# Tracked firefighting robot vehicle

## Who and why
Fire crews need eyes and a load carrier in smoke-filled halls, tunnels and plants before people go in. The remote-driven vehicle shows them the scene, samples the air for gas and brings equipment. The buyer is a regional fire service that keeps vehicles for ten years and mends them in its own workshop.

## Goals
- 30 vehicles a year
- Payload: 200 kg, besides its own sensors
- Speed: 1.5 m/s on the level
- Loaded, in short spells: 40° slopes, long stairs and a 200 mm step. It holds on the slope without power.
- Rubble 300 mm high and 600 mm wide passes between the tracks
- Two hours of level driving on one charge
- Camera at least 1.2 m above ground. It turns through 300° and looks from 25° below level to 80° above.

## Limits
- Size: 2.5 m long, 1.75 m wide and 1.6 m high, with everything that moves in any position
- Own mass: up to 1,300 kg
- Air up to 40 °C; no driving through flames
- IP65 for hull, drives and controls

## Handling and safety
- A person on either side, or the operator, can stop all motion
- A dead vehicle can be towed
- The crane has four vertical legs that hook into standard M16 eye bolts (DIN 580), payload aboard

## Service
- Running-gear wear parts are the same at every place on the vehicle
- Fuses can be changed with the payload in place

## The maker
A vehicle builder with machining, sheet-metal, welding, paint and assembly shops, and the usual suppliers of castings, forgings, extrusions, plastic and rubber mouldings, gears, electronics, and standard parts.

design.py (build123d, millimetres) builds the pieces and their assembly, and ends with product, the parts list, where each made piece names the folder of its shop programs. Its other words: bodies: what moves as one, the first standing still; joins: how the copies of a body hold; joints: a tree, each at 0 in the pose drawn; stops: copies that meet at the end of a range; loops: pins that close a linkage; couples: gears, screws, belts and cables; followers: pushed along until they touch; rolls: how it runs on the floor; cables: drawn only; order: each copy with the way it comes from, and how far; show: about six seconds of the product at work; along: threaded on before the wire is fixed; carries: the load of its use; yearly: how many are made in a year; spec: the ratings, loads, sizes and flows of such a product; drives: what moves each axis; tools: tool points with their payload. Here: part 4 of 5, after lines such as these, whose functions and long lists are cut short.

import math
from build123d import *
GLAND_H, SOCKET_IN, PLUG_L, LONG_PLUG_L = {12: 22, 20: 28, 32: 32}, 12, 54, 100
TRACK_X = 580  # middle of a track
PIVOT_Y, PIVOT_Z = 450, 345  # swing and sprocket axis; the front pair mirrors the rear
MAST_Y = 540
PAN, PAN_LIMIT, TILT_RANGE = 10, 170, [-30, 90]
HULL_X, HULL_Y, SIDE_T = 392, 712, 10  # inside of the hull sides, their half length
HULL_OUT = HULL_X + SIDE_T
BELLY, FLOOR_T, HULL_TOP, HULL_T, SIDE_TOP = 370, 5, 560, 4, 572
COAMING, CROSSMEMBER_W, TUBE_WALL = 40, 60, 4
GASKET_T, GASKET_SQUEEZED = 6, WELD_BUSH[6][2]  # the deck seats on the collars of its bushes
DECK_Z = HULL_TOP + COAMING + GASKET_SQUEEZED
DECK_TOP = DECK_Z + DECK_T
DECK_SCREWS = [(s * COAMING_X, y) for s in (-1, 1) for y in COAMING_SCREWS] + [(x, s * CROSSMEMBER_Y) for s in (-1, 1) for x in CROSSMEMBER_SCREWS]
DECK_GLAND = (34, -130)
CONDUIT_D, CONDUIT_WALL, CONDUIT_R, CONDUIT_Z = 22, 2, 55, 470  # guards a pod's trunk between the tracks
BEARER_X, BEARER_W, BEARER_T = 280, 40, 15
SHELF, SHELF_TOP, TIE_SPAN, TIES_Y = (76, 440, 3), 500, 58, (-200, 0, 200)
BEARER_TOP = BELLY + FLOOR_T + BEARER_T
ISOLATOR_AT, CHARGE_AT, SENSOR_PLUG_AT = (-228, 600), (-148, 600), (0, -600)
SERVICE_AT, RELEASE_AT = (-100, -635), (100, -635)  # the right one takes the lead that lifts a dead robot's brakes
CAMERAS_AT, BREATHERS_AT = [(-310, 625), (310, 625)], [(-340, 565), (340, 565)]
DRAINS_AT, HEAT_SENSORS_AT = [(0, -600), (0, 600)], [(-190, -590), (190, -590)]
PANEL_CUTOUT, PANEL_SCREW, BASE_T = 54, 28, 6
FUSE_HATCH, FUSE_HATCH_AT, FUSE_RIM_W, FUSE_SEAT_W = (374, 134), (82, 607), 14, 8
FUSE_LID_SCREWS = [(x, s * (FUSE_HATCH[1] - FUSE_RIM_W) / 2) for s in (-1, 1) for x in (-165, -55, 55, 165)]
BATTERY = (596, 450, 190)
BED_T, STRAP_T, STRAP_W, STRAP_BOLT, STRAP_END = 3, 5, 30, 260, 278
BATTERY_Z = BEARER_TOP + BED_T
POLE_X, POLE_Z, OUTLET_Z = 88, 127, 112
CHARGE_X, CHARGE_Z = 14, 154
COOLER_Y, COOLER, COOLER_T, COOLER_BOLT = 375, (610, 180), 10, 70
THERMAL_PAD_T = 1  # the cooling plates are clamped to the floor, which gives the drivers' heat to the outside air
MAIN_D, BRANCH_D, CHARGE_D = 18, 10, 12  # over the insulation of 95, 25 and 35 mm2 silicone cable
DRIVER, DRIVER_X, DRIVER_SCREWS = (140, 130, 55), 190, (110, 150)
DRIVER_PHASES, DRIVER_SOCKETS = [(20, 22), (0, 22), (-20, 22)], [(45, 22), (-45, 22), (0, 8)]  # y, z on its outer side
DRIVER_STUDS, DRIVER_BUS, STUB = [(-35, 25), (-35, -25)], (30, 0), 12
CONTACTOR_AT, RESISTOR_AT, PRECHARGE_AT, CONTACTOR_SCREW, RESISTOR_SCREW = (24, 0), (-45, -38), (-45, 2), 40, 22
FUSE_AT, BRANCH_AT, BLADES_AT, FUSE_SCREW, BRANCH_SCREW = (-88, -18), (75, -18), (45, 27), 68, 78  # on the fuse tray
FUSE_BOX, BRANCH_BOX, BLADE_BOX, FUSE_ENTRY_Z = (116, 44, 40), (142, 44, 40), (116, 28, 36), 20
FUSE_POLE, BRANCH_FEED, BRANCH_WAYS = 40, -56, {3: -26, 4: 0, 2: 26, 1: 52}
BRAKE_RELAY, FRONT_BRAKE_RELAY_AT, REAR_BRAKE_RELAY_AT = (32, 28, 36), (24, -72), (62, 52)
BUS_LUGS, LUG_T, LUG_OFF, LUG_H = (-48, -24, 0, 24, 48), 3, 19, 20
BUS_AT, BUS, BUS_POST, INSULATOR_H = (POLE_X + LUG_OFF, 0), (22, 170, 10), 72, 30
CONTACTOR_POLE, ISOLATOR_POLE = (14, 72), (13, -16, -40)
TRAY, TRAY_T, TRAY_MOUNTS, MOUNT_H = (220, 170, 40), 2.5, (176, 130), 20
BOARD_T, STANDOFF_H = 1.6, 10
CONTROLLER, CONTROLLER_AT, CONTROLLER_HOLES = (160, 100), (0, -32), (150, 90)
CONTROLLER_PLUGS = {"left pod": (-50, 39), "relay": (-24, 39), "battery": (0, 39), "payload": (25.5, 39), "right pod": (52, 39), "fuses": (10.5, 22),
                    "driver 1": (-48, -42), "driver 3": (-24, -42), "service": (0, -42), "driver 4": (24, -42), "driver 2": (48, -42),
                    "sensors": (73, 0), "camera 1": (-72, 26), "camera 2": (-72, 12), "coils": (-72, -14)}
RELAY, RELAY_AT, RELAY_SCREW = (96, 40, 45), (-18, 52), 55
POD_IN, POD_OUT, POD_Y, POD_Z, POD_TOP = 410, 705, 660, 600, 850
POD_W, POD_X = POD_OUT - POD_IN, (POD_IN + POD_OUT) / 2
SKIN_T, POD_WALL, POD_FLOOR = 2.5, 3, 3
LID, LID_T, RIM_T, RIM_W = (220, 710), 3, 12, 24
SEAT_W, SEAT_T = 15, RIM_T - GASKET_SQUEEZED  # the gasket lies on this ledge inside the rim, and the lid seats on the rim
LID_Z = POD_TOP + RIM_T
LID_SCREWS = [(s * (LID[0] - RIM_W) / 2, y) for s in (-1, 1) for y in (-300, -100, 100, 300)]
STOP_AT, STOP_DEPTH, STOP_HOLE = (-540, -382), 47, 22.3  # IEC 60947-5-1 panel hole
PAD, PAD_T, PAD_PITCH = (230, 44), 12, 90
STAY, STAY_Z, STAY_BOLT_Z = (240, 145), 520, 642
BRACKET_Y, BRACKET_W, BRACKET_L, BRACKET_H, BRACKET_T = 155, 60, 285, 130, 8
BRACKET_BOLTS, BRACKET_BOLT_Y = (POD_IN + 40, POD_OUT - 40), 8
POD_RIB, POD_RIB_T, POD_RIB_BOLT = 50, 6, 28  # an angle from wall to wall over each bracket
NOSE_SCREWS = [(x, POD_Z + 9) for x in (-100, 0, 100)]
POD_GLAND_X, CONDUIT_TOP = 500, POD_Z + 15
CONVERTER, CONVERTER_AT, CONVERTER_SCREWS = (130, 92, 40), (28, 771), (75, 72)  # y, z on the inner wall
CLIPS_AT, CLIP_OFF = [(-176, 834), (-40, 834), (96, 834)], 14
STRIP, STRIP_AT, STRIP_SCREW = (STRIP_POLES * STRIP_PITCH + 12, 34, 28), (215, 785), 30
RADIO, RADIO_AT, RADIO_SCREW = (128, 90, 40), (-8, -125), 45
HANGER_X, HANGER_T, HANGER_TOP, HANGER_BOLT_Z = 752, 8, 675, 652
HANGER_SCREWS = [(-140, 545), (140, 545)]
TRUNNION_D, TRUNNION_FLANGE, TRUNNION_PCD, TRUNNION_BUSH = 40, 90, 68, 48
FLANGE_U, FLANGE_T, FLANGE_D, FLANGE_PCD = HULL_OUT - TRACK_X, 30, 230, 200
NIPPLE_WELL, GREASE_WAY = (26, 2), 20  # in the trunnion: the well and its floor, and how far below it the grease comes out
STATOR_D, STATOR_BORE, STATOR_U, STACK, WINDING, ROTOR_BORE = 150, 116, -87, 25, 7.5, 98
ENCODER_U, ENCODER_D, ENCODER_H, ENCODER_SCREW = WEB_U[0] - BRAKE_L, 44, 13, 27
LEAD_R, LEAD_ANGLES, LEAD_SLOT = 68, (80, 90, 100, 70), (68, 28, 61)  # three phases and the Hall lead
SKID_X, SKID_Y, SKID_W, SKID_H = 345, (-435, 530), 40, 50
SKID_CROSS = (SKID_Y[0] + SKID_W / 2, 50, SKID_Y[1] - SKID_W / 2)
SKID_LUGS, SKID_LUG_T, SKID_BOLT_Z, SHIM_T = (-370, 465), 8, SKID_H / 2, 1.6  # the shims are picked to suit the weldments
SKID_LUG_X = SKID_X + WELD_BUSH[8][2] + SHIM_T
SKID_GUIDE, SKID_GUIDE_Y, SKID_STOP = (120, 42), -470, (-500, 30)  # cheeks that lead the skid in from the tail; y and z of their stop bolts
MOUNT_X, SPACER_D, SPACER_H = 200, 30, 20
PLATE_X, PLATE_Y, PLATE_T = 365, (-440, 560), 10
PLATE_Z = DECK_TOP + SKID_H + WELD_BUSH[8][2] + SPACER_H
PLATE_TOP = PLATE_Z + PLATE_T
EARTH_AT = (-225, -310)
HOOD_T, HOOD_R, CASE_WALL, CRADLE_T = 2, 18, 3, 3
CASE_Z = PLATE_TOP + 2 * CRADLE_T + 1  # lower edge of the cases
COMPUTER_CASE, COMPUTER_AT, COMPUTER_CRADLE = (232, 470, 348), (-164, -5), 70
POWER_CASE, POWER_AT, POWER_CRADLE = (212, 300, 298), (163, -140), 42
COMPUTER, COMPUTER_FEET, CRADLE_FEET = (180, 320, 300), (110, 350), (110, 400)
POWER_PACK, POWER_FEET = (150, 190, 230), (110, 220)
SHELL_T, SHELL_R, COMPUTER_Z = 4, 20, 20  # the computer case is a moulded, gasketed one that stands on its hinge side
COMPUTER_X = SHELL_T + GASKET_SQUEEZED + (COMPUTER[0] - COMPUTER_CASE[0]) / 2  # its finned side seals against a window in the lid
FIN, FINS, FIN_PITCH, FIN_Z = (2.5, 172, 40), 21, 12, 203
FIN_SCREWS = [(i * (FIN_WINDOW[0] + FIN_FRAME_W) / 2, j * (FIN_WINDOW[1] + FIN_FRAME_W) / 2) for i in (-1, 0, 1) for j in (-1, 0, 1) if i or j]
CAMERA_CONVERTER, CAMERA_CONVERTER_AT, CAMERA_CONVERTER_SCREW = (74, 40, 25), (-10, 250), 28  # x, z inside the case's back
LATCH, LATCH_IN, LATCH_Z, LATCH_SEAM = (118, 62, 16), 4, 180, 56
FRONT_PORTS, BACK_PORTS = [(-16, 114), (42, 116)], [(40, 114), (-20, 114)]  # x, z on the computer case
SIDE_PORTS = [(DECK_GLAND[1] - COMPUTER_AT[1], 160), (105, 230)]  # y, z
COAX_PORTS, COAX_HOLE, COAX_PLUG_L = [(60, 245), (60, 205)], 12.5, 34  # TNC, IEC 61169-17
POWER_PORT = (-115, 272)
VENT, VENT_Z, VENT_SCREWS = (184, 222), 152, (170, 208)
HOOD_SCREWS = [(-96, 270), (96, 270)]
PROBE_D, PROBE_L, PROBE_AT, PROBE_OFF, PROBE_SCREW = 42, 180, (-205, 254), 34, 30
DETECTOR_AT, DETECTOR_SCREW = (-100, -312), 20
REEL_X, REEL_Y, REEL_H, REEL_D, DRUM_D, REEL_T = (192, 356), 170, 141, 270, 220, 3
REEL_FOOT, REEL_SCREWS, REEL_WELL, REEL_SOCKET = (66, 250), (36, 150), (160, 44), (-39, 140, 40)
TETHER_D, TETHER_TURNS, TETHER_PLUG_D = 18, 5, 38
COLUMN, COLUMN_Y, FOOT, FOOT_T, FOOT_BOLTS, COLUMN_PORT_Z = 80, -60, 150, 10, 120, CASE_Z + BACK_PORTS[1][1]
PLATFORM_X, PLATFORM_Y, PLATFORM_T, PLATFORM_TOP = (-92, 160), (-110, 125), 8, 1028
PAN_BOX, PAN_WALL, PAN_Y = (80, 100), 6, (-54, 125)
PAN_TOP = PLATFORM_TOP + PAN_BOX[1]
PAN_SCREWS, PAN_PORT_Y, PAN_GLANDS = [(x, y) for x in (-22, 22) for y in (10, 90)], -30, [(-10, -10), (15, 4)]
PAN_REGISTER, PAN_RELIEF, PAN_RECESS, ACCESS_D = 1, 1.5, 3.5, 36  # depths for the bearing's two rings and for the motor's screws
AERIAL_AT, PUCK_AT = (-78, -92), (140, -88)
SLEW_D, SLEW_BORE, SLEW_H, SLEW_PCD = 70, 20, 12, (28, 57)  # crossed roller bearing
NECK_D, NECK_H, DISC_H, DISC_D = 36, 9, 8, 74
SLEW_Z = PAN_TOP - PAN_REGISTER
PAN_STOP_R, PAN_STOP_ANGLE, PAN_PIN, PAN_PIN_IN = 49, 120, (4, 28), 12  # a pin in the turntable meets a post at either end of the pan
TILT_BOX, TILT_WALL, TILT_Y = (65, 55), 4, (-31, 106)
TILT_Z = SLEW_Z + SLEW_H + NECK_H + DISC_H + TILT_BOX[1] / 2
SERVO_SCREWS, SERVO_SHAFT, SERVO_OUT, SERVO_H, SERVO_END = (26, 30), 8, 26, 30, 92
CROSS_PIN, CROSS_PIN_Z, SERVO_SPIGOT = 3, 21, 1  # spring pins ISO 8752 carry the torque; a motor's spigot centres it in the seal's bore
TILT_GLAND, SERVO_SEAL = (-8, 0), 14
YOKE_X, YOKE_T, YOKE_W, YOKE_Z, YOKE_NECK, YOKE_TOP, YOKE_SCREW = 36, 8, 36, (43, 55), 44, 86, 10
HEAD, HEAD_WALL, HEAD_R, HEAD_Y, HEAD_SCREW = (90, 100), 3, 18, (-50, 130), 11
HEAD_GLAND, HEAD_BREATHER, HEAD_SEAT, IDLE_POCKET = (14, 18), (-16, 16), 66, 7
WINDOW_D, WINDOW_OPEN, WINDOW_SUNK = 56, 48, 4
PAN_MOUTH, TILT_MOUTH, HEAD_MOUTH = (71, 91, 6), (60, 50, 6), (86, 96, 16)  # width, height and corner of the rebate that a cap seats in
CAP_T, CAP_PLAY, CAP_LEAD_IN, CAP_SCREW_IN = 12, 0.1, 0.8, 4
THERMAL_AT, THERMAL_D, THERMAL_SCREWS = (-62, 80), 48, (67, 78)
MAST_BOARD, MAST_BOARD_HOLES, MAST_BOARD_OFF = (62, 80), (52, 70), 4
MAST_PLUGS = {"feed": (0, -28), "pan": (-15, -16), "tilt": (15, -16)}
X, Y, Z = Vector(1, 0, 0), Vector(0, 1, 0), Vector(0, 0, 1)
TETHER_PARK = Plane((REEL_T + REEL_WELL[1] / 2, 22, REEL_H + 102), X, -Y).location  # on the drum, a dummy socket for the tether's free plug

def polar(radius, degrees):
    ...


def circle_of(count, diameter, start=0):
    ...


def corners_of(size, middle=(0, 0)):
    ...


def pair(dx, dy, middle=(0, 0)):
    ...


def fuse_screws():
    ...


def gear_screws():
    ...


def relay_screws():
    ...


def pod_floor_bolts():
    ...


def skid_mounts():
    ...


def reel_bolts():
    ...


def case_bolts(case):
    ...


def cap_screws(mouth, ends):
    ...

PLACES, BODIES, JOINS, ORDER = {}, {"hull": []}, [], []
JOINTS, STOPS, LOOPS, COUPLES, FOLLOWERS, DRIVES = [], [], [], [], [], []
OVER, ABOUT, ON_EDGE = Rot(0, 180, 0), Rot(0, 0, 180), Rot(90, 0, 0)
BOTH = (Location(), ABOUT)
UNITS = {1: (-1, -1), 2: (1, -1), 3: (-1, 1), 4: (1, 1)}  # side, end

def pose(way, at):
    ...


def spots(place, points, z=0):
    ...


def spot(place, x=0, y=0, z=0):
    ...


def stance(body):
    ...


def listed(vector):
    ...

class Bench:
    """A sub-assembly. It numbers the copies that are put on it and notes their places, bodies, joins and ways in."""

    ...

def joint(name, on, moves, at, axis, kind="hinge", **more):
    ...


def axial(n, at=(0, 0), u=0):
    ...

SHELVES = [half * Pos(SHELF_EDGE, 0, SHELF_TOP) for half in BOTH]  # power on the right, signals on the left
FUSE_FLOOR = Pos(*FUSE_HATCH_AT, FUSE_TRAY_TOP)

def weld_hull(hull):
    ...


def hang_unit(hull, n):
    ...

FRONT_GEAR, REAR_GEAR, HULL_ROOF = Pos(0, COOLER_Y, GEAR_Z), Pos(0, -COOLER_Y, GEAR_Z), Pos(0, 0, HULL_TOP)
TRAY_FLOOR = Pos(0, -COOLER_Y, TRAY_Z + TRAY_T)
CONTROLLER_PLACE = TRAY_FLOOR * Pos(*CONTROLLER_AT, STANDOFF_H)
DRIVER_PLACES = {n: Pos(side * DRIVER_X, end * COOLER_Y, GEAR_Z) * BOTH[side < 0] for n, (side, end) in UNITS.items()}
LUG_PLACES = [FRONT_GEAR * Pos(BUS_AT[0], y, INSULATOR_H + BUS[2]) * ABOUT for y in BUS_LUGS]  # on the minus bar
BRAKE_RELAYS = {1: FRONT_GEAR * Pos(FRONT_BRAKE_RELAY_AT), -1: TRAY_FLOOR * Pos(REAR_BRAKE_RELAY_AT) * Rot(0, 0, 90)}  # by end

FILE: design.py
def fit_electrics(hull):
    lift = Z * 300
    hull.put("Isolator", HULL_ROOF * Pos(ISOLATOR_AT))
    hull.put("Charge socket", HULL_ROOF * Pos(CHARGE_AT))
    hull.put("Driving camera", *spots(HULL_ROOF, CAMERAS_AT))
    hull.put("Cap screw M4x10", *spots(HULL_ROOF, [p for at in (ISOLATOR_AT, CHARGE_AT, *CAMERAS_AT) for p in pair(PANEL_SCREW, PANEL_SCREW, at)], BASE_T))
    hull.put("Breather", *spots(HULL_ROOF, BREATHERS_AT))
    hull.put("Heat sensor", *spots(HULL_ROOF, HEAT_SENSORS_AT))
    hull.put("Panel socket", *spots(HULL_ROOF, [SERVICE_AT, SENSOR_PLUG_AT]))
    hull.put("Release socket", HULL_ROOF * Pos(RELEASE_AT))
    hull.put("Socket cap", *spots(HULL_ROOF, [SERVICE_AT, RELEASE_AT]))
    hull.put("Sensor plug", HULL_ROOF * Pos(SENSOR_PLUG_AT))

    for piece, at in (("Main fuse", FUSE_AT), ("Branch fuses", BRANCH_AT)):  # lowered through the hatch, then slid back with their entries under its edge
        hull.put(piece, FUSE_FLOOR * Pos(at), way=[Y * 8, lift])
    hull.put("Control fuses", FUSE_FLOOR * Pos(BLADES_AT), way=lift)
    hull.put("Cap screw M5x12", *spots(FUSE_FLOOR, fuse_screws(), BASE_T), way=lift)
    hatch = HULL_ROOF * Pos(FUSE_HATCH_AT)
    hull.put("Fuse hatch gasket", hatch * Pos(0, 0, SEAT_T), glue=["Fuse hatch seat-1"])
    hull.put("Fuse hatch lid", hatch * Pos(0, 0, RIM_T))
    hull.put("Bolt M6x12", *spots(hatch, FUSE_LID_SCREWS, RIM_T + LID_T))

    hull.put("Battery tray", Pos(0, 0, BEARER_TOP), way=lift)
    hull.put("Battery", Pos(0, 0, BATTERY_Z), way=lift)
    for place in spots(Pos(0, 0, BATTERY_Z), pair(BEARER_X, 0)):
        pad = hull.put("Strap pad", place * Pos(0, 0, BATTERY[2]))
        hull.put("Battery strap", place, way=lift, glue=pad)
    hull.put("Bolt M10x20", *spots(Pos(0, 0, BATTERY_Z + STRAP_T), corners_of((2 * BEARER_X, 2 * STRAP_BOLT))), way=lift)
    for name, plate in (("Front cooling plate", FRONT_GEAR), ("Rear cooling plate", REAR_GEAR)):
        hull.put("Thermal pad", plate * Pos(0, 0, -COOLER_T - THERMAL_PAD_T), way=lift)
        hull.put(name, plate * Pos(0, 0, -COOLER_T), way=lift)
        hull.put("Nut M8", *spots(plate, corners_of((2 * BEARER_X, 2 * COOLER_BOLT))), way=lift)
    hull.put("Motor driver", *DRIVER_PLACES.values(), way=lift)
    hull.put("Cap screw M6x16", *(p for place in DRIVER_PLACES.values() for p in spots(place, corners_of(DRIVER_SCREWS), BASE_T)), way=lift)
    hull.put("Contactor", FRONT_GEAR * Pos(CONTACTOR_AT), way=lift)
    hull.put("Precharge resistor", FRONT_GEAR * Pos(RESISTOR_AT), way=lift)
    hull.put("Precharge relay", FRONT_GEAR * Pos(PRECHARGE_AT), way=lift)
    hull.put("Cap screw M5x16", *spots(FRONT_GEAR, gear_screws(), BASE_T), way=lift)
    posts = pair(0, BUS_POST, BUS_AT)
    hull.put("Insulator", *spots(FRONT_GEAR, posts), way=lift)
    hull.put("Bus bar", FRONT_GEAR * Pos(*BUS_AT, INSULATOR_H), way=lift)
    hull.put("Cap screw M6x16", *spots(FRONT_GEAR, posts, INSULATOR_H + BUS[2]), way=lift)
    hull.put("Main lug", LUG_PLACES[0], way=lift)
    hull.put("Cable lug", *LUG_PLACES[1:], way=lift)
    hull.put("Cap screw M8x12", *(lug * Pos(0, 0, LUG_T) for lug in LUG_PLACES), way=lift)
    hull.put("Tray buffer", *spots(REAR_GEAR, corners_of(TRAY_MOUNTS)), way=lift)
    rack = Bench("control tray")
    tray = rack.put("Control tray", TRAY_FLOOR * Pos(0, 0, -TRAY_T))
    for m, points in ((3, corners_of(CONTROLLER_HOLES, CONTROLLER_AT)), (4, relay_screws())):
        rack.put(f"Clinch nut M{m}", *(p * OVER for p in spots(TRAY_FLOOR, points, -TRAY_T)), press=tray)
    hull.mount(rack, lift)
    hull.put("Cap screw M6x8", *spots(TRAY_FLOOR, corners_of(TRAY_MOUNTS)), way=lift)
    hull.put("Standoff", *spots(CONTROLLER_PLACE, corners_of(CONTROLLER_HOLES), -STANDOFF_H), way=lift)
    hull.put("Controller board", CONTROLLER_PLACE, way=lift)
    hull.put("Cap screw M3x8", *spots(CONTROLLER_PLACE, corners_of(CONTROLLER_HOLES), BOARD_T), way=lift)
    hull.put("Safety relay", TRAY_FLOOR * Pos(RELAY_AT), way=lift)
    hull.put("Brake relay", *BRAKE_RELAYS.values(), way=lift)
    hull.put("Cap screw M4x12", *spots(TRAY_FLOOR, relay_screws(), BASE_T), *spots(BRAKE_RELAYS[1], pair(RESISTOR_SCREW, 0), BASE_T), way=lift)
    for k, piece in enumerate(("Power cable tie", "Signal cable tie")):
        hull.tie(piece, spots(SHELVES[k], [(0, y) for y in TIES_Y]), f"Cable shelf-{k + 1}")

    cover = Bench("deck")
    deck = cover.put("Deck", Pos(0, 0, DECK_Z))
    cover.put("Skid lug", *(pose(X * s, (s * SKID_LUG_X, y, DECK_TOP)) for s in (-1, 1) for y in SKID_LUGS), way=Z * 60, weld=deck)
    cover.put("Skid guide", *(pose(X, (s * (SKID_LUG_X + SKID_LUG_T / 2), SKID_GUIDE_Y, DECK_TOP)) for s in (-1, 1)), way=Z * 60, weld=deck)
    cover.put("Gland M20", Pos(*DECK_GLAND, DECK_TOP))
    hull.put("Deck gasket", Pos(0, 0, HULL_TOP + COAMING))
    hull.mount(cover, Z * 120)
    hull.put("Countersunk screw M6x20", *spots(Pos(0, 0, DECK_TOP), DECK_SCREWS))


POD_INSIDE = pose(X, (-POD_IN - POD_WALL, 0, 0))
POD_LID = Pos(-POD_X, 0, LID_Z)


def fit_pod(hull, name, frame, converter, radio):
    pod = Bench(f"{name} pod", frame=frame)
    outside = pose(X, (-POD_OUT, 0, 0))
    floor = pod.put("Pod floor", Pos(-POD_X, 0, POD_Z))
    inner = pod.put("Pod inner wall", POD_INSIDE, weld=floor)
    outer = pod.put("Pod outer wall", outside, way=X * -60, weld=floor)
    ribs = [pose(X * -e, (-POD_X, e * (BRACKET_Y + POD_RIB_BOLT) - BRACKET_BOLT_Y, POD_Z + POD_FLOOR)) for e in (-1, 1)]
    pod.put("Pod rib", *ribs, way=Z * 260, weld=floor + inner + outer)
    pod.put("Tapped pad", POD_INSIDE * Pos(0, STAY_BOLT_Z) * OVER, way=Z * 260, weld=inner)
    pod.put("Tapped pad", *spots(outside, pair(PIVOT_Y, 0, (0, HANGER_BOLT_Z)), POD_WALL), way=Z * 260, weld=outer)
    skin = pod.put("Pod skin", Pos(-POD_X, 0, 0), travel=300, weld=floor + inner + outer)
    ledge = pod.put("Gasket seat", Pos(-POD_X, 0, POD_TOP), weld=skin)
    pod.put("Hatch rim", Pos(-POD_X, 0, POD_TOP), weld=skin)
    for way in (Y, -Y):
        pod.put("Nose screw", *spots(pose(way, way * POD_Y - X * POD_X), NOSE_SCREWS))
    pod.put("Gland M32", Pos(-POD_GLAND_X, 0, POD_Z) * OVER)
    pod.put("Gland nut M32", Pos(-POD_GLAND_X, 0, POD_Z + POD_FLOOR), way=[Z * 20, X * -50, Z * 280])
    pod.put("Stop button", Pos(*STOP_AT, POD_TOP))
    pod.put("Stop button nut", Pos(*STOP_AT, POD_TOP - SKIN_T) * OVER, way=[Z * -60, Y * 140, Z * 200])
    pod.put("Stop contacts", Pos(*STOP_AT, POD_TOP), way=[Z * -60, Y * 140, Z * 200])
    hatch = [X * -110, Z * 240]
    pod.put(converter, POD_INSIDE * Pos(CONVERTER_AT) * OVER, way=hatch)
    pod.put("Terminal block", POD_INSIDE * Pos(STRIP_AT) * OVER, way=hatch)
    pod.put("Cable saddle", *(p * OVER for p in spots(POD_INSIDE, CLIPS_AT)), way=hatch)
    fixings = corners_of(CONVERTER_SCREWS, CONVERTER_AT) + CLIPS_AT + pair(STRIP_SCREW, 0, STRIP_AT)
    pod.put("Sealing washer", *spots(POD_INSIDE, fixings, POD_WALL))
    pod.put("Button screw M5x12", *spots(POD_INSIDE, fixings, POD_WALL + 1))

    hull.frame = frame
    hull.mount(pod, Z * 300)
    for x, y in pod_floor_bolts():
        hull.put("Bolt M10x30", Pos(x, y, POD_Z + POD_FLOOR + POD_RIB_T), way=[Z * 40, X * (-POD_X - x), Z * 280])
    hull.put("Nut M10", *(Pos(x, y, POD_Z - BRACKET_T) * OVER for x, y in pod_floor_bolts()), way=[Z * -20, X * -340])
    hull.put("Bolt M12x25", *spots(pose(X, (-HULL_OUT, 0, STAY_BOLT_Z)), pair(PAD_PITCH, 0)))
    hull.put("Lid gasket", Pos(-POD_X, 0, POD_TOP + SEAT_T), glue=ledge)
    if radio:
        lid, seat = Bench("radio lid", frame=frame), POD_LID * Pos(RADIO_AT)
        lid.put("Radio lid", POD_LID)
        lid.put("Radio", seat * Pos(0, 0, LID_T) * ABOUT)
        lid.put("Button screw M5x10", *spots(seat * OVER, pair(RADIO_SCREW, 0)))
        hull.mount(lid, Z * 80)
    else:
        hull.put("Pod lid", POD_LID)
    hull.put("Lid screw", *spots(POD_LID, LID_SCREWS, LID_T))
    hull.frame = Location()


def fit_hanger(hull, n):
    side, end = UNITS[n]
    bench, out, place = Bench(f"hanger {n}"), X * side, Pos(0, end * PIVOT_Y, 0) * BOTH[side < 0]
    outside = HANGER_X + HANGER_T - TRACK_X
    hanger = bench.put("Outer hanger", place)
    bench.put("Hanger gusset", *(place * pose(-Y, (0, s * PAD_PITCH / 2, 0)) for s in (-1, 1)), way=out * 80, weld=hanger)
    bench.put("Hanger screw", *spots(place * pose(X, X * (HANGER_X + HANGER_T)), HANGER_SCREWS))
    bench.put("Hanger nut", *spots(place * pose(-X, X * HANGER_X), HANGER_SCREWS))
    hull.mount(bench, out * 120)
    hull.put("Bolt M12x25", *spots(place * pose(X, (POD_OUT + HANGER_T, 0, HANGER_BOLT_Z)), [(k * PAD_PITCH, 0) for k in (-1, 0, 1)]))
    hull.put("Trunnion", axial(n, u=outside))
    hull.put("Bolt M8x14", *spots(axial(n, u=outside + 6), circle_of(6, TRUNNION_PCD, 30)))
    hull.put("Grease nipple", axial(n, u=outside + NIPPLE_WELL[1]))


def case_faces(case, at):
    """The outsides of a case: front, back, left and right, from the hood's lower edge."""
    middle = Vector(*at, CASE_Z)
    return [pose(way, middle + way * size / 2) for way, size in ((-Y, case[1]), (Y, case[1]), (-X, case[0]), (X, case[0]))]


PLATE, REEL_PLACE = Pos(0, 0, PLATE_TOP), Pos(REEL_X[0], REEL_Y, PLATE_TOP)
COMPUTER_FACES, POWER_FACES = case_faces(COMPUTER_CASE, COMPUTER_AT), case_faces(POWER_CASE, POWER_AT)
FRONT_SOCKETS, SIDE_SOCKETS = spots(COMPUTER_FACES[0], FRONT_PORTS), spots(COMPUTER_FACES[3], SIDE_PORTS)
BACK_SOCKETS, POWER_SOCKET = spots(COMPUTER_FACES[1], [(-x, z) for x, z in BACK_PORTS]), POWER_FACES[3] * Pos(POWER_PORT)
PROBE_PLACE, COAX_SOCKETS = COMPUTER_FACES[3] * Pos(PROBE_AT), spots(COMPUTER_FACES[1], [(-x, z) for x, z in COAX_PORTS])

CAMERA_CONVERTER_PLACE = COMPUTER_FACES[1] * OVER * Pos(*CAMERA_CONVERTER_AT, SHELL_T)


def fit_wall(bench, piece, face, case, hood_copy):
    wall = bench.put(piece, face * Pos(0, 0, -CASE_WALL), weld=hood_copy)
    nuts = [p * OVER for p in spots(face, case_bolts(case), -CASE_WALL)]
    bench.put("Clinch nut M6", *nuts, way=[face.position - spot(face, z=15), Z * -120], press=wall)


def fit_socket(bench, place, wall, opening):
    bench.put("Panel socket", place)
    bench.put("Panel nut", place * Pos(0, 0, -wall) * OVER, way=[place.position - spot(place, z=30), opening * 340])


def close_case(skid, case, faces):
    for face in faces[2:]:
        skid.put("Cap screw M6x12", *spots(face, case_bolts(case), CRADLE_T), way=[spot(face, z=30) - face.position, Z * 400])


def build_computer_case(skid):
    case, place, (front, back, *flanks) = Bench("computer case"), Pos(*COMPUTER_AT, CASE_Z), COMPUTER_FACES
    case.put("Case body", place)
    for socket in FRONT_SOCKETS + BACK_SOCKETS + SIDE_SOCKETS:
        fit_socket(case, socket, SHELL_T, -X)
    case.put("Coaxial socket", *COAX_SOCKETS)
    case.put("Coaxial nut", *(socket * Pos(0, 0, -SHELL_T) * OVER for socket in COAX_SOCKETS), way=[Y * -30, X * -340])
    case.put("Gas probe", PROBE_PLACE)
    case.put("Button screw M5x10", *spots(PROBE_PLACE * OVER, pair(0, PROBE_SCREW), SHELL_T), travel=240)
    case.put("Camera converter", CAMERA_CONVERTER_PLACE, way=[Y * -5, X * -240])
    for piece, off in (("Sealing washer", SHELL_T), ("Button screw M5x12", SHELL_T + 1)):
        case.put(piece, *spots(CAMERA_CONVERTER_PLACE * OVER, pair(CAMERA_CONVERTER_SCREW, 0), off))
    computer = case.put("Video computer", place * Pos(0, 0, COMPUTER_Z), way=[Z * 5, X * -240])
    case.put("Bolt M8x20", *spots(place, corners_of(COMPUTER_FEET), COMPUTER_Z + BASE_T), way=[Z * 30, X * -240])
    half, window = COMPUTER_CASE[0] / 2, flanks[0] * Pos(0, FIN_Z)
    case.put("Fin gasket", window * Pos(0, 0, -SHELL_T - GASKET_SQUEEZED), glue=computer)
    case.unit(place, [("Case lid", None, []), ("Case gasket", None, [])], way=X * -100)
    case.put("Fin frame", window)
    case.put("Cap screw M4x16", *spots(window, FIN_SCREWS, LID_T))
    for latch in (front * Pos(-half, LATCH_Z), back * Pos(half, LATCH_Z) * ABOUT):
        case.unit(latch, [("Case latch", None, []), ("Latch button", None, [])])

    seat = PLATE * Pos(COMPUTER_AT)
    skid.put("Computer cradle", seat)
    skid.put("Button screw M6x12", *spots(seat, corners_of(CRADLE_FEET), CRADLE_T))
    skid.mount(case, Z * 120)
    for face in flanks:
        skid.put("Cap screw M6x12", *spots(face, case_bolts(COMPUTER_CASE), CRADLE_T))
    skid.put("Socket cap", FRONT_SOCKETS[1])
    for socket in (FRONT_SOCKETS[0], SIDE_SOCKETS[0], *BACK_SOCKETS):
        skid.put("Cable plug", socket)
    skid.put("Tether plug", SIDE_SOCKETS[1])
    skid.put("Coaxial plug", *COAX_SOCKETS)


def build_power_case(skid):
    body, seat, vent = Bench("power hood"), PLATE * Pos(POWER_AT), POWER_FACES[0] * Pos(0, VENT_Z)
    shell = body.put("Power hood", Pos(*POWER_AT, CASE_Z))
    fit_wall(body, "Power wall", POWER_FACES[2], POWER_CASE, shell)
    fit_wall(body, "Power plug wall", POWER_FACES[3], POWER_CASE, shell)
    fit_socket(body, POWER_SOCKET, CASE_WALL, -Z)
    body.put("Vent panel", vent)
    body.put("Tapping screw 2.9x9.5", *spots(vent, corners_of(VENT_SCREWS), HOOD_T), *spots(POWER_FACES[0], HOOD_SCREWS))
    skid.put("Power cradle", seat, travel=400)
    skid.put("Power pack", seat * Pos(0, 0, CRADLE_T), travel=400)
    skid.put("Cap screw M8x20", *spots(seat, corners_of(POWER_FEET), CRADLE_T + BASE_T), travel=400)
    skid.mount(body, Z * 400)
    close_case(skid, POWER_CASE, POWER_FACES)
    skid.put("Power plug", POWER_SOCKET)


PLATFORM, PAN_PLACE, TILT_PLACE = Pos(0, MAST_Y, PLATFORM_TOP), Pos(0, MAST_Y, PLATFORM_TOP + PAN_BOX[1] / 2), Pos(0, MAST_Y, TILT_Z)
HEAD_PLACE, YOKE_PLACE = TILT_PLACE * Pos(0, 0, YOKE_TOP + HEAD[1] / 2), TILT_PLACE * pose(-Y, (0, 0, 0))
HEAD_BACK, TILT_FRONT = HEAD_PLACE * pose(-Y, Y * HEAD_Y[0]), TILT_PLACE * pose(Y, Y * TILT_Y[1])
PAN_SERVO, TILT_SERVO = Pos(0, MAST_Y, PAN_TOP - PAN_WALL), TILT_PLACE * Plane(X * (TILT_BOX[0] / 2 - TILT_WALL), -Z, X).location
PAN_PORTS = spots(PAN_PLACE * pose(X, X * PAN_BOX[0] / 2), PAN_GLANDS)
MAST_BOARD_PLACE = PAN_PLACE * pose(Y, Y * (PAN_Y[0] + CAP_T + MAST_BOARD_OFF))
COLUMN_FOOT, COLUMN_SOCKET = Pos(0, MAST_Y + COLUMN_Y, PLATE_TOP + FOOT_T), pose(-Y, (0, MAST_Y + COLUMN_Y - COLUMN / 2, COLUMN_PORT_Z))


def ringed_cap(piece, ring, place, body="hull"):
    cap = Bench(piece.lower(), body)
    cap.put(piece, place)
    cap.put(ring, place, travel=-40)
    return cap


def screw_caps(bench, place, size, mouth, ends, length=13):
    for way in (X, -X):
        bench.put(f"Tapping screw 2.9x{length}", *(place * pose(way, way * size[0] / 2 + (0, y, z)) for y, z in cap_screws(mouth, ends)))


def build_head():
    head, front = Bench("camera head", "head"), HEAD_PLACE * pose(Y, Y * HEAD_Y[1])
    head.put("Head housing", HEAD_PLACE)
    head.put("Zoom camera", TILT_PLACE * Pos(0, 0, YOKE_TOP + HEAD_WALL), way=Y * 200)
    head.put("Yoke bridge", YOKE_PLACE, way=Z * -60)
    head.put("Cap screw M5x30", *spots(TILT_PLACE * Pos(0, 0, HEAD_SEAT) * OVER, pair(0, HEAD_SCREW)))
    head.mount(ringed_cap("Head back", "Head cap seal", HEAD_BACK, "head"), Y * -60)
    head.mount(ringed_cap("Head bezel", "Head cap seal", front, "head"), Y * 60)
    screw_caps(head, HEAD_PLACE, HEAD, HEAD_MOUTH, HEAD_Y, 9.5)
    head.put("Window", front * Pos(0, 0, -WINDOW_SUNK), glue=["Head bezel-1"])
    head.put("Gland M20", HEAD_BACK * Pos(HEAD_GLAND))
    head.put("Breather", HEAD_BACK * Pos(HEAD_BREATHER))
    head.put("Thermal camera", YOKE_PLACE, way=X * -60)
    head.put("Cap screw M4x50", *(TILT_PLACE * pose(X, (YOKE_NECK / 2, 0, z)) for z in THERMAL_SCREWS))
    return head


def build_pan_tilt():
    bench, slew = Bench("pan-tilt unit"), Pos(0, MAST_Y, SLEW_Z)
    box = bench.put("Pan housing", PAN_PLACE)
    bench.put("Cable bush", PLATFORM * Pos(0, PAN_PORT_Y, PAN_WALL), way=[Z * 20, Y * -60], press=box)
    pan = bench.unit(PAN_SERVO, [("Servo", None, []), ("Servo shaft", "turret", [])], way=[Z * -(SERVO_OUT + 1), Y * 200])
    bench.put("Button screw M4x10", *spots(slew, corners_of(SERVO_SCREWS), PAN_REGISTER - PAN_RECESS))
    bench.put("Servo seal", PAN_SERVO * Pos(0, 0, SERVO_SPIGOT), press=box)
    bench.put("Gland M12", *PAN_PORTS)
    card = ringed_cap("Pan board cap", "Pan cap seal", PAN_PLACE * pose(-Y, Y * PAN_Y[0]))
    card.put("Mast board", MAST_BOARD_PLACE)
    card.put("Tapping screw 2.9x9.5", *spots(MAST_BOARD_PLACE, corners_of(MAST_BOARD_HOLES), BOARD_T))
    bench.mount(card, Y * -60)
    bench.mount(ringed_cap("Pan cap", "Pan cap seal", PAN_PLACE * pose(Y, Y * PAN_Y[1])), Y * 60)
    screw_caps(bench, PAN_PLACE, PAN_BOX, PAN_MOUTH, PAN_Y)
    bench.unit(slew, [("Slew outer ring", None, []), ("Slew inner ring", "turret", [])])
    bench.put("Cap screw M3x14", *spots(slew, circle_of(6, SLEW_PCD[1], 30), SLEW_H - 3.3))
    post = bench.put("Pan stop post", Pos(0, MAST_Y, PAN_TOP) * Pos(polar(PAN_STOP_R, PAN_STOP_ANGLE)))

    bench.body, away = "turret", -X.rotate(Axis.Z, PAN_STOP_ANGLE)
    table = bench.put("Turntable", slew * Pos(0, 0, SLEW_H))
    pin = bench.put("Pan stop pin", slew * pose(away, away * (DISC_D / 2 - PAN_PIN_IN) + Z * (SLEW_H + NECK_H + DISC_H / 2)), press=table)
    bench.put("Spring pin", PAN_SERVO * pose(Y, Z * CROSS_PIN_Z), travel=140, press=table)
    turret = bench.put("Tilt housing", TILT_PLACE)
    bench.put("Cap screw M3x30", *spots(TILT_PLACE, circle_of(6, SLEW_PCD[0]), TILT_WALL - TILT_BOX[1] / 2), travel=120)
    tilt = bench.unit(TILT_SERVO, [("Servo", None, []), ("Servo shaft", "head", [])], way=[X * -(SERVO_OUT + 0.5), Y * 200])
    bench.put("Button screw M4x10", *spots(TILT_SERVO, corners_of(SERVO_SCREWS), TILT_WALL))
    bench.put("Access plug", TILT_PLACE * Pos(0, 0, TILT_BOX[1] / 2), press=turret)
    bench.put("Servo seal", TILT_SERVO * Pos(0, 0, SERVO_SPIGOT), press=turret)

    bench.body = "head"
    driven, idle = (TILT_PLACE * pose(way, way * YOKE_X) for way in (X, -X))
    hub = bench.put("Yoke drive arm", driven)
    bench.put("Spring pin", TILT_SERVO * pose(Y, Z * CROSS_PIN_Z), travel=140, press=hub)
    bench.mount(build_head(), Z * 80)
    arm = bench.put("Yoke idle arm", idle)
    for face in (driven, idle):
        bench.put("Cap screw M4x16", *spots(face, pair(YOKE_SCREW, 0, (0, sum(YOKE_Z) / 2)), YOKE_T))
    _, ring = bench.unit(idle * Pos(0, 0, YOKE_T - IDLE_POCKET), [("Yoke bearing outer ring", None, arm), ("Yoke bearing inner ring", "turret", [])])

    bench.body = "turret"
    bench.put("Yoke pin", TILT_PLACE * pose(-X, X * -TILT_BOX[0] / 2), glue=[ring])
    bench.put("Nut M6", TILT_PLACE * pose(X, X * (TILT_WALL - TILT_BOX[0] / 2)), way=[X * 10, Y * -80])
    bench.mount(ringed_cap("Tilt cap", "Tilt cap seal", TILT_PLACE * pose(-Y, Y * TILT_Y[0]), "turret"), Y * -60)
    bench.mount(ringed_cap("Tilt lead cap", "Tilt cap seal", TILT_FRONT, "turret"), Y * 60)
    screw_caps(bench, TILT_PLACE, TILT_BOX, TILT_MOUTH, TILT_Y)
    bench.put("Gland M12", TILT_FRONT * Pos(TILT_GLAND))

    joint("pan", "hull", "turret", slew.position, Z, range=[-PAN_LIMIT - PAN, PAN_LIMIT - PAN])
    STOPS.extend({"joint": "pan", "at": s * PAN_LIMIT - PAN, "between": pin + post} for s in (-1, 1))
    joint("tilt", "turret", "head", TILT_PLACE.position, X.rotate(Axis.Z, PAN), range=TILT_RANGE)
    DRIVES.extend({"joint": name, "by": by, "rated": 3.5, "peak": 7, "speed": speed} for name, by, speed in (("pan", pan, 40), ("tilt", tilt, 20)))
    return bench


def build_mast():
    mast = Bench("mast")
    foot = mast.put("Mast foot", COLUMN_FOOT * Pos(0, 0, -FOOT_T))
    column = mast.put("Mast column", COLUMN_FOOT, weld=foot)
    mast.put("Mast platform", PLATFORM * Pos(0, 0, -PLATFORM_T), weld=column)
    mast.put("Panel socket", COLUMN_SOCKET)
    mast.put("Cable plug", COLUMN_SOCKET)
    mast.put("Video aerial", PLATFORM * Pos(AERIAL_AT))
    mast.put("Positioning aerial", PLATFORM * Pos(PUCK_AT))
    mast.mount(build_pan_tilt(), Z * 80)
    mast.put("Cap screw M5x16", *spots(PLATFORM * OVER, PAN_SCREWS, PLATFORM_T))
    return mast

def build_skid():
    skid, deck, reel, middle = Bench("skid"), Bench("payload plate"), Bench("reel"), DECK_TOP + SKID_H / 2
    rails = skid.put("Skid rail", pose(Y, (SKID_W / 2 - SKID_X, 0, middle)))
    ends = skid.put("Skid end", *(pose(X, (0, y, middle)) for y in SKID_CROSS[::2]), way=Z * 80, weld=rails)
    ends = ends + skid.put("Skid middle", pose(X, (0, SKID_CROSS[1], middle)), way=Z * 80, weld=rails)
    rails = rails + skid.put("Skid rail", pose(Y, (SKID_X - SKID_W / 2, 0, middle)) * ABOUT, way=Z * 80, weld=ends)
    for s, rail in zip((-1, 1), rails):
        skid.put("Skid bush", *(pose(X * s, (s * SKID_X, y, middle)) for y in SKID_LUGS), weld=[rail])
    for y, cross in zip((*SKID_CROSS[::2], SKID_CROSS[1]), ends):
        skid.put("Skid bush", *spots(Pos(0, y, DECK_TOP + SKID_H), pair(MOUNT_X, 0)), weld=[cross])
    skid.put("Skid spacer", *spots(Pos(0, 0, PLATE_Z - SPACER_H), skid_mounts()))
    deck.put("Payload plate", Pos(0, 0, PLATE_Z))
    deck.put("Gas detector", PLATE * Pos(DETECTOR_AT))
    deck.put("Cap screw M5x16", *spots(PLATE * Pos(DETECTOR_AT) * OVER, pair(DETECTOR_SCREW, 0), PLATE_T))
    deck.put("Earth screw", PLATE * Pos(EARTH_AT))
    skid.mount(deck, Z * 60)
    skid.put("Countersunk screw M8x45", *spots(PLATE, skid_mounts()))
    build_computer_case(skid)
    build_power_case(skid)
    parts = reel.unit(REEL_PLACE, [("Reel frame", None, []), ("Reel drum", "reel", [])])
    for place, body in ((Pos(REEL_SOCKET), None), (TETHER_PARK, "reel")):
        reel.put("Panel socket", REEL_PLACE * place, body=body, travel=160)
        reel.put("Tether plug", REEL_PLACE * place, body=body, travel=160)
    joint("reel", "hull", "reel", spot(REEL_PLACE, z=REEL_H), X, holds_by=parts)
    skid.mount(reel, Z * 400)
    skid.put("Cap screw M6x16", *spots(PLATE, reel_bolts(), BASE_T), travel=400)
    skid.mount(build_mast(), Z * 400)
    skid.put("Bolt M8x20", *spots(COLUMN_FOOT, corners_of((FOOT_BOLTS, FOOT_BOLTS))))
    return skid


def build_robot():
    hull = Bench("robot")
    weld_hull(hull)
    for n in UNITS:
        hang_unit(hull, n)
    fit_electrics(hull)
    fit_pod(hull, "left", Location(), "Converter 24 V", False)
    fit_pod(hull, "right", ABOUT, "Converter 12 V", True)
    for n in UNITS:
        fit_hanger(hull, n)
    hull.mount(build_skid(), Z * 320)
    for s in (-1, 1):
        lugs = [pose(X * s, (s * SKID_LUG_X, y, DECK_TOP + SKID_BOLT_Z)) for y in SKID_LUGS]
        for end, lug in zip((-1, 1), lugs):
            hull.put("Skid shim", lug * Pos(0, 0, -SHIM_T), way=Y * end * 300)
        hull.put("Bolt M8x20", *(lug * Pos(0, 0, SKID_LUG_T) for lug in lugs), way=[X * s * 32, Z * 300])
        stop = pose(X * s, (s * SKID_LUG_X, SKID_STOP[0], DECK_TOP + SKID_STOP[1]))
        hull.put("Bolt M8x20", stop * Pos(0, 0, SKID_LUG_T), way=[X * s * 32, Z * 300])
        hull.put("Nut M8", stop * OVER)
    ORDER.extend(hull.steps)


build_robot()


# ---------------------------------------------------------------- cables

CABLES = []
MAINS, MINUS, SIGNAL = "orange rubber", "black rubber", "grey rubber"


def hang(d, points, finish=MINUS):
    """A free cable through (body, point, direction)."""
    axes = [(body, Axis(at, way).located(stance(body))) for body, at, way in points]
    CABLES.append({"d": d, "finish": finish, "through": [[body, listed(axis.position), listed(axis.direction)] for body, axis in axes]})


def lay(d, corners, finish=MINUS, body="hull"):
    """A cable in straight runs, with bends of a little over three diameters."""
    corners = [Vector(c) for c in corners]
    ways = [(b - a).normalized() for a, b in zip(corners, corners[1:])]
    points = [(corners[0], ways[0])]
    for corner, came, goes in zip(corners[1:], ways, ways[1:]):
        run = d * max(1, 3.4 * math.tan(math.radians(came.get_angle(goes)) / 2))
        points += [(corner - came * run, came), (corner + goes * run, goes)]
    hang(d, [(body, *p) for p in points + [(corners[-1], ways[-1])]], finish)


def up_to(at, z):
    return [at, Vector(at.X, at.Y, z)]


def at_height(points, z):
    """Points that give no height of their own get this one."""
    return [(*point, z)[:3] for point in points]


def overhead(d, start, end, z, via=(), finish=MINUS):
    lay(d, up_to(start, z) + at_height(via, z) + up_to(end, z)[::-1], finish)


def on_shelf(x, d):
    """A run from the rear to the front that lies on a cable shelf."""
    end, z = SHELF[1] / 2 + 12, SHELF_TOP + d / 2
    return [(x, -300), (x, -end, z), (x, end, z), (x, 300)]


def controller_plug(name):
    return spot(CONTROLLER_PLACE, *CONTROLLER_PLUGS[name], BOARD_T)


def wire_power():
    minus = [spot(lug, LUG_OFF, 0, LUG_H) for lug in LUG_PLACES]
    poles = [Vector(x, BATTERY[1] / 2 + STUB, BATTERY_Z + POLE_Z) for x in (-POLE_X, POLE_X)]
    fuse = [spot(FUSE_FLOOR * Pos(FUSE_AT), s * FUSE_POLE, -FUSE_BOX[1] / 2 - STUB, FUSE_ENTRY_Z) for s in (-1, 1)]
    ways = FUSE_FLOOR * Pos(BRANCH_AT) * Pos(0, -BRANCH_BOX[1] / 2 - STUB, FUSE_ENTRY_Z)
    contactor = [spot(FRONT_GEAR, *p, CONTACTOR_POLE[1]) for p in pair(CONTACTOR_POLE[0], 0, CONTACTOR_AT)]
    isolator = [spot(HULL_ROOF * Pos(ISOLATOR_AT), s * ISOLATOR_POLE[0], *ISOLATOR_POLE[1:]) for s in (-1, 1)]
    lay(MAIN_D, [poles[0], poles[0] + Y * 40, isolator[0] - Y * 110, isolator[0]], MAINS)
    lay(MAIN_D, [isolator[1], (isolator[1].X, fuse[0].Y - 64, fuse[0].Z), fuse[0] - Y * 64, fuse[0]], MAINS)
    for pole, entry in zip(contactor, (fuse[1], spot(ways, BRANCH_FEED))):
        lay(MAIN_D, [*up_to(pole, entry.Z), entry - Y * 30, entry], MAINS)
    lay(MAIN_D, [poles[1], *up_to(minus[0], poles[1].Z)[::-1]])
    for at, x, d, finish in ((CHARGE_AT, -CHARGE_X, CHARGE_D, MAINS), (CHARGE_AT, 0, 4, SIGNAL), (CHARGE_AT, CHARGE_X, CHARGE_D, MINUS), (ISOLATOR_AT, 0, 4, SIGNAL)):
        inlet = at[1] - math.sqrt((PANEL_CUTOUT / 2 - 1) ** 2 - x ** 2)
        lay(d, [(at[0] + x, y, BATTERY_Z + CHARGE_Z) for y in (poles[0].Y, inlet)], finish)

    relay, resistor = FRONT_GEAR * Pos(*PRECHARGE_AT, 32), FRONT_GEAR * Pos(*RESISTOR_AT, 18)
    for tag, pole, side in zip((spot(relay, 12, 8), spot(resistor, 12)), contactor, (X, Y)):
        lay(3, [*up_to(tag, pole.Z - 6), pole - side * 22 - Z * 6, pole - side * 9 - Z * 6], MAINS)
    overhead(3, spot(relay, -12, -8), spot(resistor, -12), relay.position.Z + 16, finish=MAINS)

    def aft(x, *then):
        return on_shelf(x, BRANCH_D)[::-1] + list(then)

    branches = {2: ((521, aft(333)), (508, aft(322))), 1: ((547, aft(355, (-60, -340))), (534, aft(344, (-60, -326)))),
                4: ((520, []), (490, [])), 3: ((500, [(131, 470)]), (488, []))}  # height and way of the plus lead, and of the minus lead
    for lug, (n, ((z, via), back)) in zip(minus[1:], branches.items()):
        entry, studs_at = spot(ways, BRANCH_WAYS[n]), [spot(DRIVER_PLACES[n], *at, DRIVER[2] + STUB) for at in DRIVER_STUDS]
        lay(BRANCH_D, [entry, entry - Y * 30, *at_height(via, z), *up_to(studs_at[0], z)[::-1]], MAINS)
        overhead(BRANCH_D, lug, studs_at[1], *back)


def brake_relay_tag(end, x, y):
    return BRAKE_RELAYS[end].position + (x, y, BRAKE_RELAY[2])


def wire_drive(n):
    axis, side = axial(n), DRIVER_PLACES[n] * pose(X, X * (DRIVER[0] / 2 + STUB))
    inside, winding = FLANGE_U - SIDE_T - 22, STATOR_U - WINDING

    def lead(d, socket, at, u, finish):
        lay(d, [spot(side, *socket), spot(side, *socket, 18), spot(axis, *at, inside), spot(axis, *at, u)], finish)

    for socket, angle in zip(DRIVER_PHASES, LEAD_ANGLES):
        lead(7, socket, polar(LEAD_R, angle), winding, MAINS)
    lead(5, DRIVER_SOCKETS[0], polar(LEAD_R, LEAD_ANGLES[3]), winding, SIGNAL)
    (s, end), coil, z = UNITS[n], (-22, 55), 461  # the brake's lead runs by way of its relay
    ends = [(spot(side, *DRIVER_SOCKETS[1], 18), spot(side, *DRIVER_SOCKETS[1])), (spot(axis, *coil, inside), spot(axis, *coil, ENCODER_U))]
    for k, (drop, terminal) in zip((-1, 1), ends):
        tag, high = brake_relay_tag(end, 9 * s, 9 * k * end), z + 2.5 * k
        lay(4, [*up_to(tag, high), (s * 130, end * 310, high), (s * 260, end * 310, high), *up_to(drop, high)[::-1], terminal])
    turn_u, slot = ENCODER_U - ENCODER_H / 2, LEAD_SLOT[2] - 7
    lay(4, [spot(side, *DRIVER_SOCKETS[2]), spot(side, *DRIVER_SOCKETS[2], 18), spot(axis, 0, slot, inside), spot(axis, 0, slot, turn_u),
            spot(axis, 0, ENCODER_D / 2, turn_u)], SIGNAL)


def wire_controls():
    for n, z, via in ((1, 500, [(-190, -445)]), (2, 500, [(190, -445)]), (3, 508, on_shelf(-325, 5)),
                      (4, 516, on_shelf(-332, 5) + [(-200, 490, 484), (200, 490, 484)])):
        overhead(5, controller_plug(f"driver {n}"), spot(DRIVER_PLACES[n], *DRIVER_BUS, DRIVER[2] + STUB), z, via, SIGNAL)
    overhead(5, controller_plug("service"), spot(HULL_ROOF, *SERVICE_AT, -SOCKET_IN), 470, finish=SIGNAL)
    overhead(5, spot(HULL_ROOF, *RELEASE_AT, -SOCKET_IN), brake_relay_tag(-1, 0, -4), 490)
    overhead(5, brake_relay_tag(-1, 0, 4), brake_relay_tag(1, 0, 0), 524, on_shelf(-339, 5)[:-1] + [(-339, 300, 498), (-20, 300, 498)])
    blades = spot(FUSE_FLOOR * Pos(BLADES_AT), BLADE_BOX[0] / 2 + 3, 0, FUSE_ENTRY_Z)
    lay(BRANCH_D, [*up_to(controller_plug("fuses"), 561), *at_height([(280, -340), (366, -320, 530), *on_shelf(366, BRANCH_D)[1:-1]], 561),
                   (366, 340, blades.Z), blades + (58, -130, 0), blades + X * 58, blades], SIGNAL)
    overhead(5, controller_plug("camera 1"), spot(HULL_ROOF, *CAMERAS_AT[0]), 484, [(-155, -360)] + on_shelf(-346, 5), SIGNAL)
    overhead(5, controller_plug("camera 2"), spot(HULL_ROOF, *CAMERAS_AT[1]), 492, on_shelf(-353, 5) + [(-260, 520), (280, 520)], SIGNAL)
    overhead(5, controller_plug("sensors"), spot(HULL_ROOF, *SENSOR_PLUG_AT, -SOCKET_IN), 470, [(80, -480)], SIGNAL)
    relay = TRAY_FLOOR * Pos(*RELAY_AT, RELAY[2])
    overhead(5, controller_plug("relay"), spot(relay, -36, -14), 490, finish=SIGNAL)
    coil = spot(FRONT_GEAR * Pos(CONTACTOR_AT), 0, 20, CONTACTOR_POLE[1] - STUB)
    overhead(5, controller_plug("coils"), coil, 476, on_shelf(-360, 5) + [(-280, 460), (-60, 460)], SIGNAL)
    overhead(3, coil - Y * 40, spot(FRONT_GEAR * Pos(PRECHARGE_AT), z=32), coil.Z + 16, finish=SIGNAL)
    outlet = Vector(0, -BATTERY[1] / 2 - STUB, BATTERY_Z + OUTLET_Z)
    lay(9, [*up_to(controller_plug("battery"), outlet.Z), outlet])
    port, z = SIDE_SOCKETS[0], BATTERY_Z + BATTERY[2] + 4
    loop = [(x, y, z) for x, y in ((240, -440), (240, -270), (DECK_GLAND[0], -270), DECK_GLAND)]  # lets the deck be lifted and unplugged
    lay(8, [*up_to(controller_plug("payload"), z), *loop, (*DECK_GLAND, port.position.Z), spot(port, z=PLUG_L)])


def wire_pod(name, frame, radio):
    def laid(d, corners, finish=MINUS):
        lay(d, [spot(frame, *c) for c in corners], finish)

    inner, s = -POD_IN - POD_WALL, spot(frame, -1).X
    y, z, x = *STRIP_AT, inner - CLIP_OFF
    cut = CONDUIT_R * (1 - math.tan(math.pi / 8))
    trunk = [(cut - POD_GLAND_X, 0, CONDUIT_Z), (-POD_GLAND_X, 0, CONDUIT_Z + cut), (-POD_GLAND_X, 0, 660), (x, y, 700), (x, y, z - STRIP[1] / 2)]
    lay(10, [*up_to(controller_plug(f"{name} pod"), 478), (s * 335, -265, CONDUIT_Z), (s * 335, 0, CONDUIT_Z), *(spot(frame, *c) for c in trunk)])
    for dz, finish in ((-8, MAINS), (8, MINUS)):
        laid(6, [(x, y - STRIP[0] / 2, z + dz), (x, CONVERTER_AT[0] + CONVERTER[0] / 2, z + dz)], finish)
    button, clips = Vector(*STOP_AT, POD_TOP - STOP_DEPTH), CLIPS_AT[0][1]
    laid(6, [button, button - Z * 34, (x, CLIPS_AT[0][0] - 60, clips), (x, y - 16, clips), (x, y - 16, z + STRIP[1] / 2)], "yellow rubber")
    if radio:
        foot = spot(POD_LID, *RADIO_AT, LID_T)
        laid(6, [*up_to(foot, z), (inner - 90, y, z), (inner - STRIP[2], y, z)], SIGNAL)


def wire_payload():
    def end(place, z, way=1):
        return "hull", spot(place, z=z), (spot(place, z=1) - place.position) * way

    def free(*points):
        return [("hull", *p) for p in points]

    for k, (sockets, shift) in enumerate(((SIDE_SOCKETS, COMPUTER_X), (FRONT_SOCKETS + BACK_SOCKETS, 0))):
        for socket in sockets:
            lay(8, [spot(socket, z=-SOCKET_IN), spot(socket, z=(COMPUTER[k] - COMPUTER_CASE[k]) / 2 + shift)])
    feed, tag, lane = spot(FRONT_SOCKETS[0], 0, 7, -SOCKET_IN), spot(CAMERA_CONVERTER_PLACE, CAMERA_CONVERTER[0] / 2, 12, 14), COMPUTER_AT[0] + 90
    lay(4, [feed, feed + Y * 24, (lane, feed.Y + 24, feed.Z + 12), (lane, tag.Y, feed.Z + 12), (lane, tag.Y, tag.Z), tag], MAINS)
    for socket, x in zip(BACK_SOCKETS, (20, -20)):
        tag, outlet = spot(CAMERA_CONVERTER_PLACE, x, -10, CAMERA_CONVERTER[2]), spot(socket, 0, 7, -SOCKET_IN)
        lay(4, [tag, tag - Y * 18, (outlet.X, tag.Y - 18, outlet.Z), outlet])
    pack = Vector(POWER_AT[0], POWER_AT[1] - 40, PLATE_TOP + CRADLE_T + POWER_PACK[2])
    lay(8, [spot(POWER_SOCKET, z=-SOCKET_IN), spot(POWER_SOCKET, z=-45), *up_to(pack, POWER_SOCKET.position.Z)[::-1]])
    hang(13, [end(FRONT_SOCKETS[0], PLUG_L), *free(((-130, -350, 785), (1, 0, -0.3)), ((-50, -350, 773), X), ((92, -350, 790), (1, 0, 0.2)),
                                                   ((247, -350, 832), (1, 0, 0.4)), ((343, -345, 887), (1, 0.1, 0.75)), ((412, -305, 945), (0, 1, 0.55))),
              end(POWER_SOCKET, LONG_PLUG_L, -1)])

    sniffer, nose = PLATE * Pos(*DETECTOR_AT, 12), spot(HULL_ROOF, *SENSOR_PLUG_AT, PLUG_L)
    hang(7, free((spot(sniffer, 33, -10), X), ((8, -380, 697), -Y), ((8, -450, 697), -Y), ((2, -570, 670), (0, -1, -0.7)), (nose, -Z)))
    hang(9, free((spot(sniffer, 33, 10), X), ((-14, -270, 726), (0, 1, 0.8)), (spot(PROBE_PLACE, 0, -PROBE_L / 2, PROBE_OFF), Z)))
    for s, at in zip((-1, 1), HEAT_SENSORS_AT):
        top = spot(HULL_ROOF, *at, 18)
        lay(4, [nose + (13 * s, 0, -18), nose + (40 * s, 0, -18), top + Z * 22, top], SIGNAL)

    over_reel = free(((80, 100, 985), (1, 0, 1.2)), ((172, 105, 1025), (1, 0.15, 0)), ((252, 185, 1000), (0.2, 1, -0.4)), ((215, 295, 935), (-0.6, 0.5, -0.8)))
    hang(TETHER_D, [end(SIDE_SOCKETS[1], PLUG_L), *over_reel, end(REEL_PLACE * Pos(REEL_SOCKET), PLUG_L, -1)])
    coil_r, pitch = (DRUM_D + TETHER_D) / 2 + 0.5, TETHER_D + 1
    turns = [Pos(REEL_X[1] - REEL_T - pitch * (0.5 + k / 8), REEL_Y, PLATE_TOP + REEL_H) * Rot(-45 * (k + 3), 0, 0) for k in range(8 * TETHER_TURNS + 3)]
    wound = [("reel", spot(p, z=coil_r), spot(p, -pitch, 2 * math.pi * coil_r) - p.position) for p in turns]
    last = spot(REEL_PLACE, REEL_WELL[1] - 10, -coil_r, REEL_H)
    hang(TETHER_D, [*wound, ("reel", last, (-0.15, 0, 1)), ("reel", *end(REEL_PLACE * TETHER_PARK, PLUG_L, -1)[1:])])

    lay(9, [spot(BACK_SOCKETS[1], z=PLUG_L), spot(BACK_SOCKETS[1], z=110), spot(COLUMN_SOCKET, z=100), spot(COLUMN_SOCKET, z=PLUG_L)])
    inlet, shaft = spot(COLUMN_SOCKET, z=-SOCKET_IN), MAST_Y + PAN_PORT_Y
    plugs = {name: spot(MAST_BOARD_PLACE, *at, BOARD_T) for name, at in MAST_PLUGS.items()}
    lay(4, [inlet - X * 2, (-2, shaft, inlet.Z), (-2, shaft, PLATFORM_TOP + 14), plugs["feed"]])
    for at, socket, via in zip((AERIAL_AT, PUCK_AT), COAX_SOCKETS, ((), (60, -60))):
        z = socket.position.Z
        past_column = [(x, COLUMN_SOCKET.position.Y - 3, z) for x in via]
        lay(5, [*up_to(spot(PLATFORM, *at, -12), z), *past_column, spot(socket, z=100), spot(socket, z=COAX_PLUG_L)])
        lay(5, [spot(socket, z=-SOCKET_IN), spot(socket, z=(COMPUTER[1] - COMPUTER_CASE[1]) / 2)])
    lay(3, [plugs["pan"], plugs["pan"] + Y * 70, plugs["pan"] + (0, 70, PAN_SERVO.position.Z - SERVO_H - plugs["pan"].Z)])
    lower, upper = PAN_PORTS
    lay(4, [plugs["tilt"], (plugs["tilt"].X, lower.position.Y, lower.position.Z), spot(lower, z=GLAND_H[12])])
    lay(4, [inlet + X * 2, (2, shaft, inlet.Z), (2, shaft, PLATFORM_TOP + 16), (2, upper.position.Y, upper.position.Z), spot(upper, z=GLAND_H[12])])
    motor = spot(TILT_FRONT, *TILT_GLAND, SERVO_END - TILT_Y[1])
    hang(4, [end(lower, GLAND_H[12]), ("hull", (128, 450, 1100), Z), ("hull", (62, 560, 1136), (-0.4, 1, 0.1)),
             ("turret", motor + (24, 50, -35), Y), ("turret", motor + (12, 78, -17), (-0.6, 0, 1)), ("turret", motor + Y * 40, -Y), ("turret", motor, -Y)])
    gland, thermal = HEAD_BACK * Pos(HEAD_GLAND), spot(YOKE_PLACE, *THERMAL_AT, 25)
    hang(13, [end(BACK_SOCKETS[0], PLUG_L), ("hull", (-60, 345, 850), (1, 0.2, 0.1)), ("hull", (90, 370, 850), X), ("hull", (140, 365, 900), Z),
              ("hull", (85, 358, 950), (-1, 0, 0.1)), ("hull", (22, 350, 1020), (0.1, 0.1, 1)),
              ("head", (18, 395, 1260), (-0.05, 0.2, 1)), ("head", spot(gland, z=GLAND_H[20] + 4), Y), ("head", spot(gland, z=-25), Y)], "#14161f rubber")
    hang(4, [end(upper, GLAND_H[12]), ("hull", (100, 545, 1122), (0, -0.5, 1)), ("head", (74, 390, 1205), (-0.4, -0.1, 1)),
             ("head", (5, 460, 1260), (-1, 0.8, 0)), ("head", thermal + (28, -34, 0), -X), ("head", thermal, Y)])


wire_power()
for unit_number in UNITS:
    wire_drive(unit_number)
wire_controls()
wire_pod("left", Location(), False)
wire_pod("right", ABOUT, True)
wire_payload()


# ---------------------------------------------------------------- pieces

S235, S355, C45, CRMO = "mild steel S235", "structural steel S355", "steel C45", "alloy steel 42CrMo4"
AL_SHEET, AL_BAR = "aluminium 5052-H32", "aluminium 6061-T6"
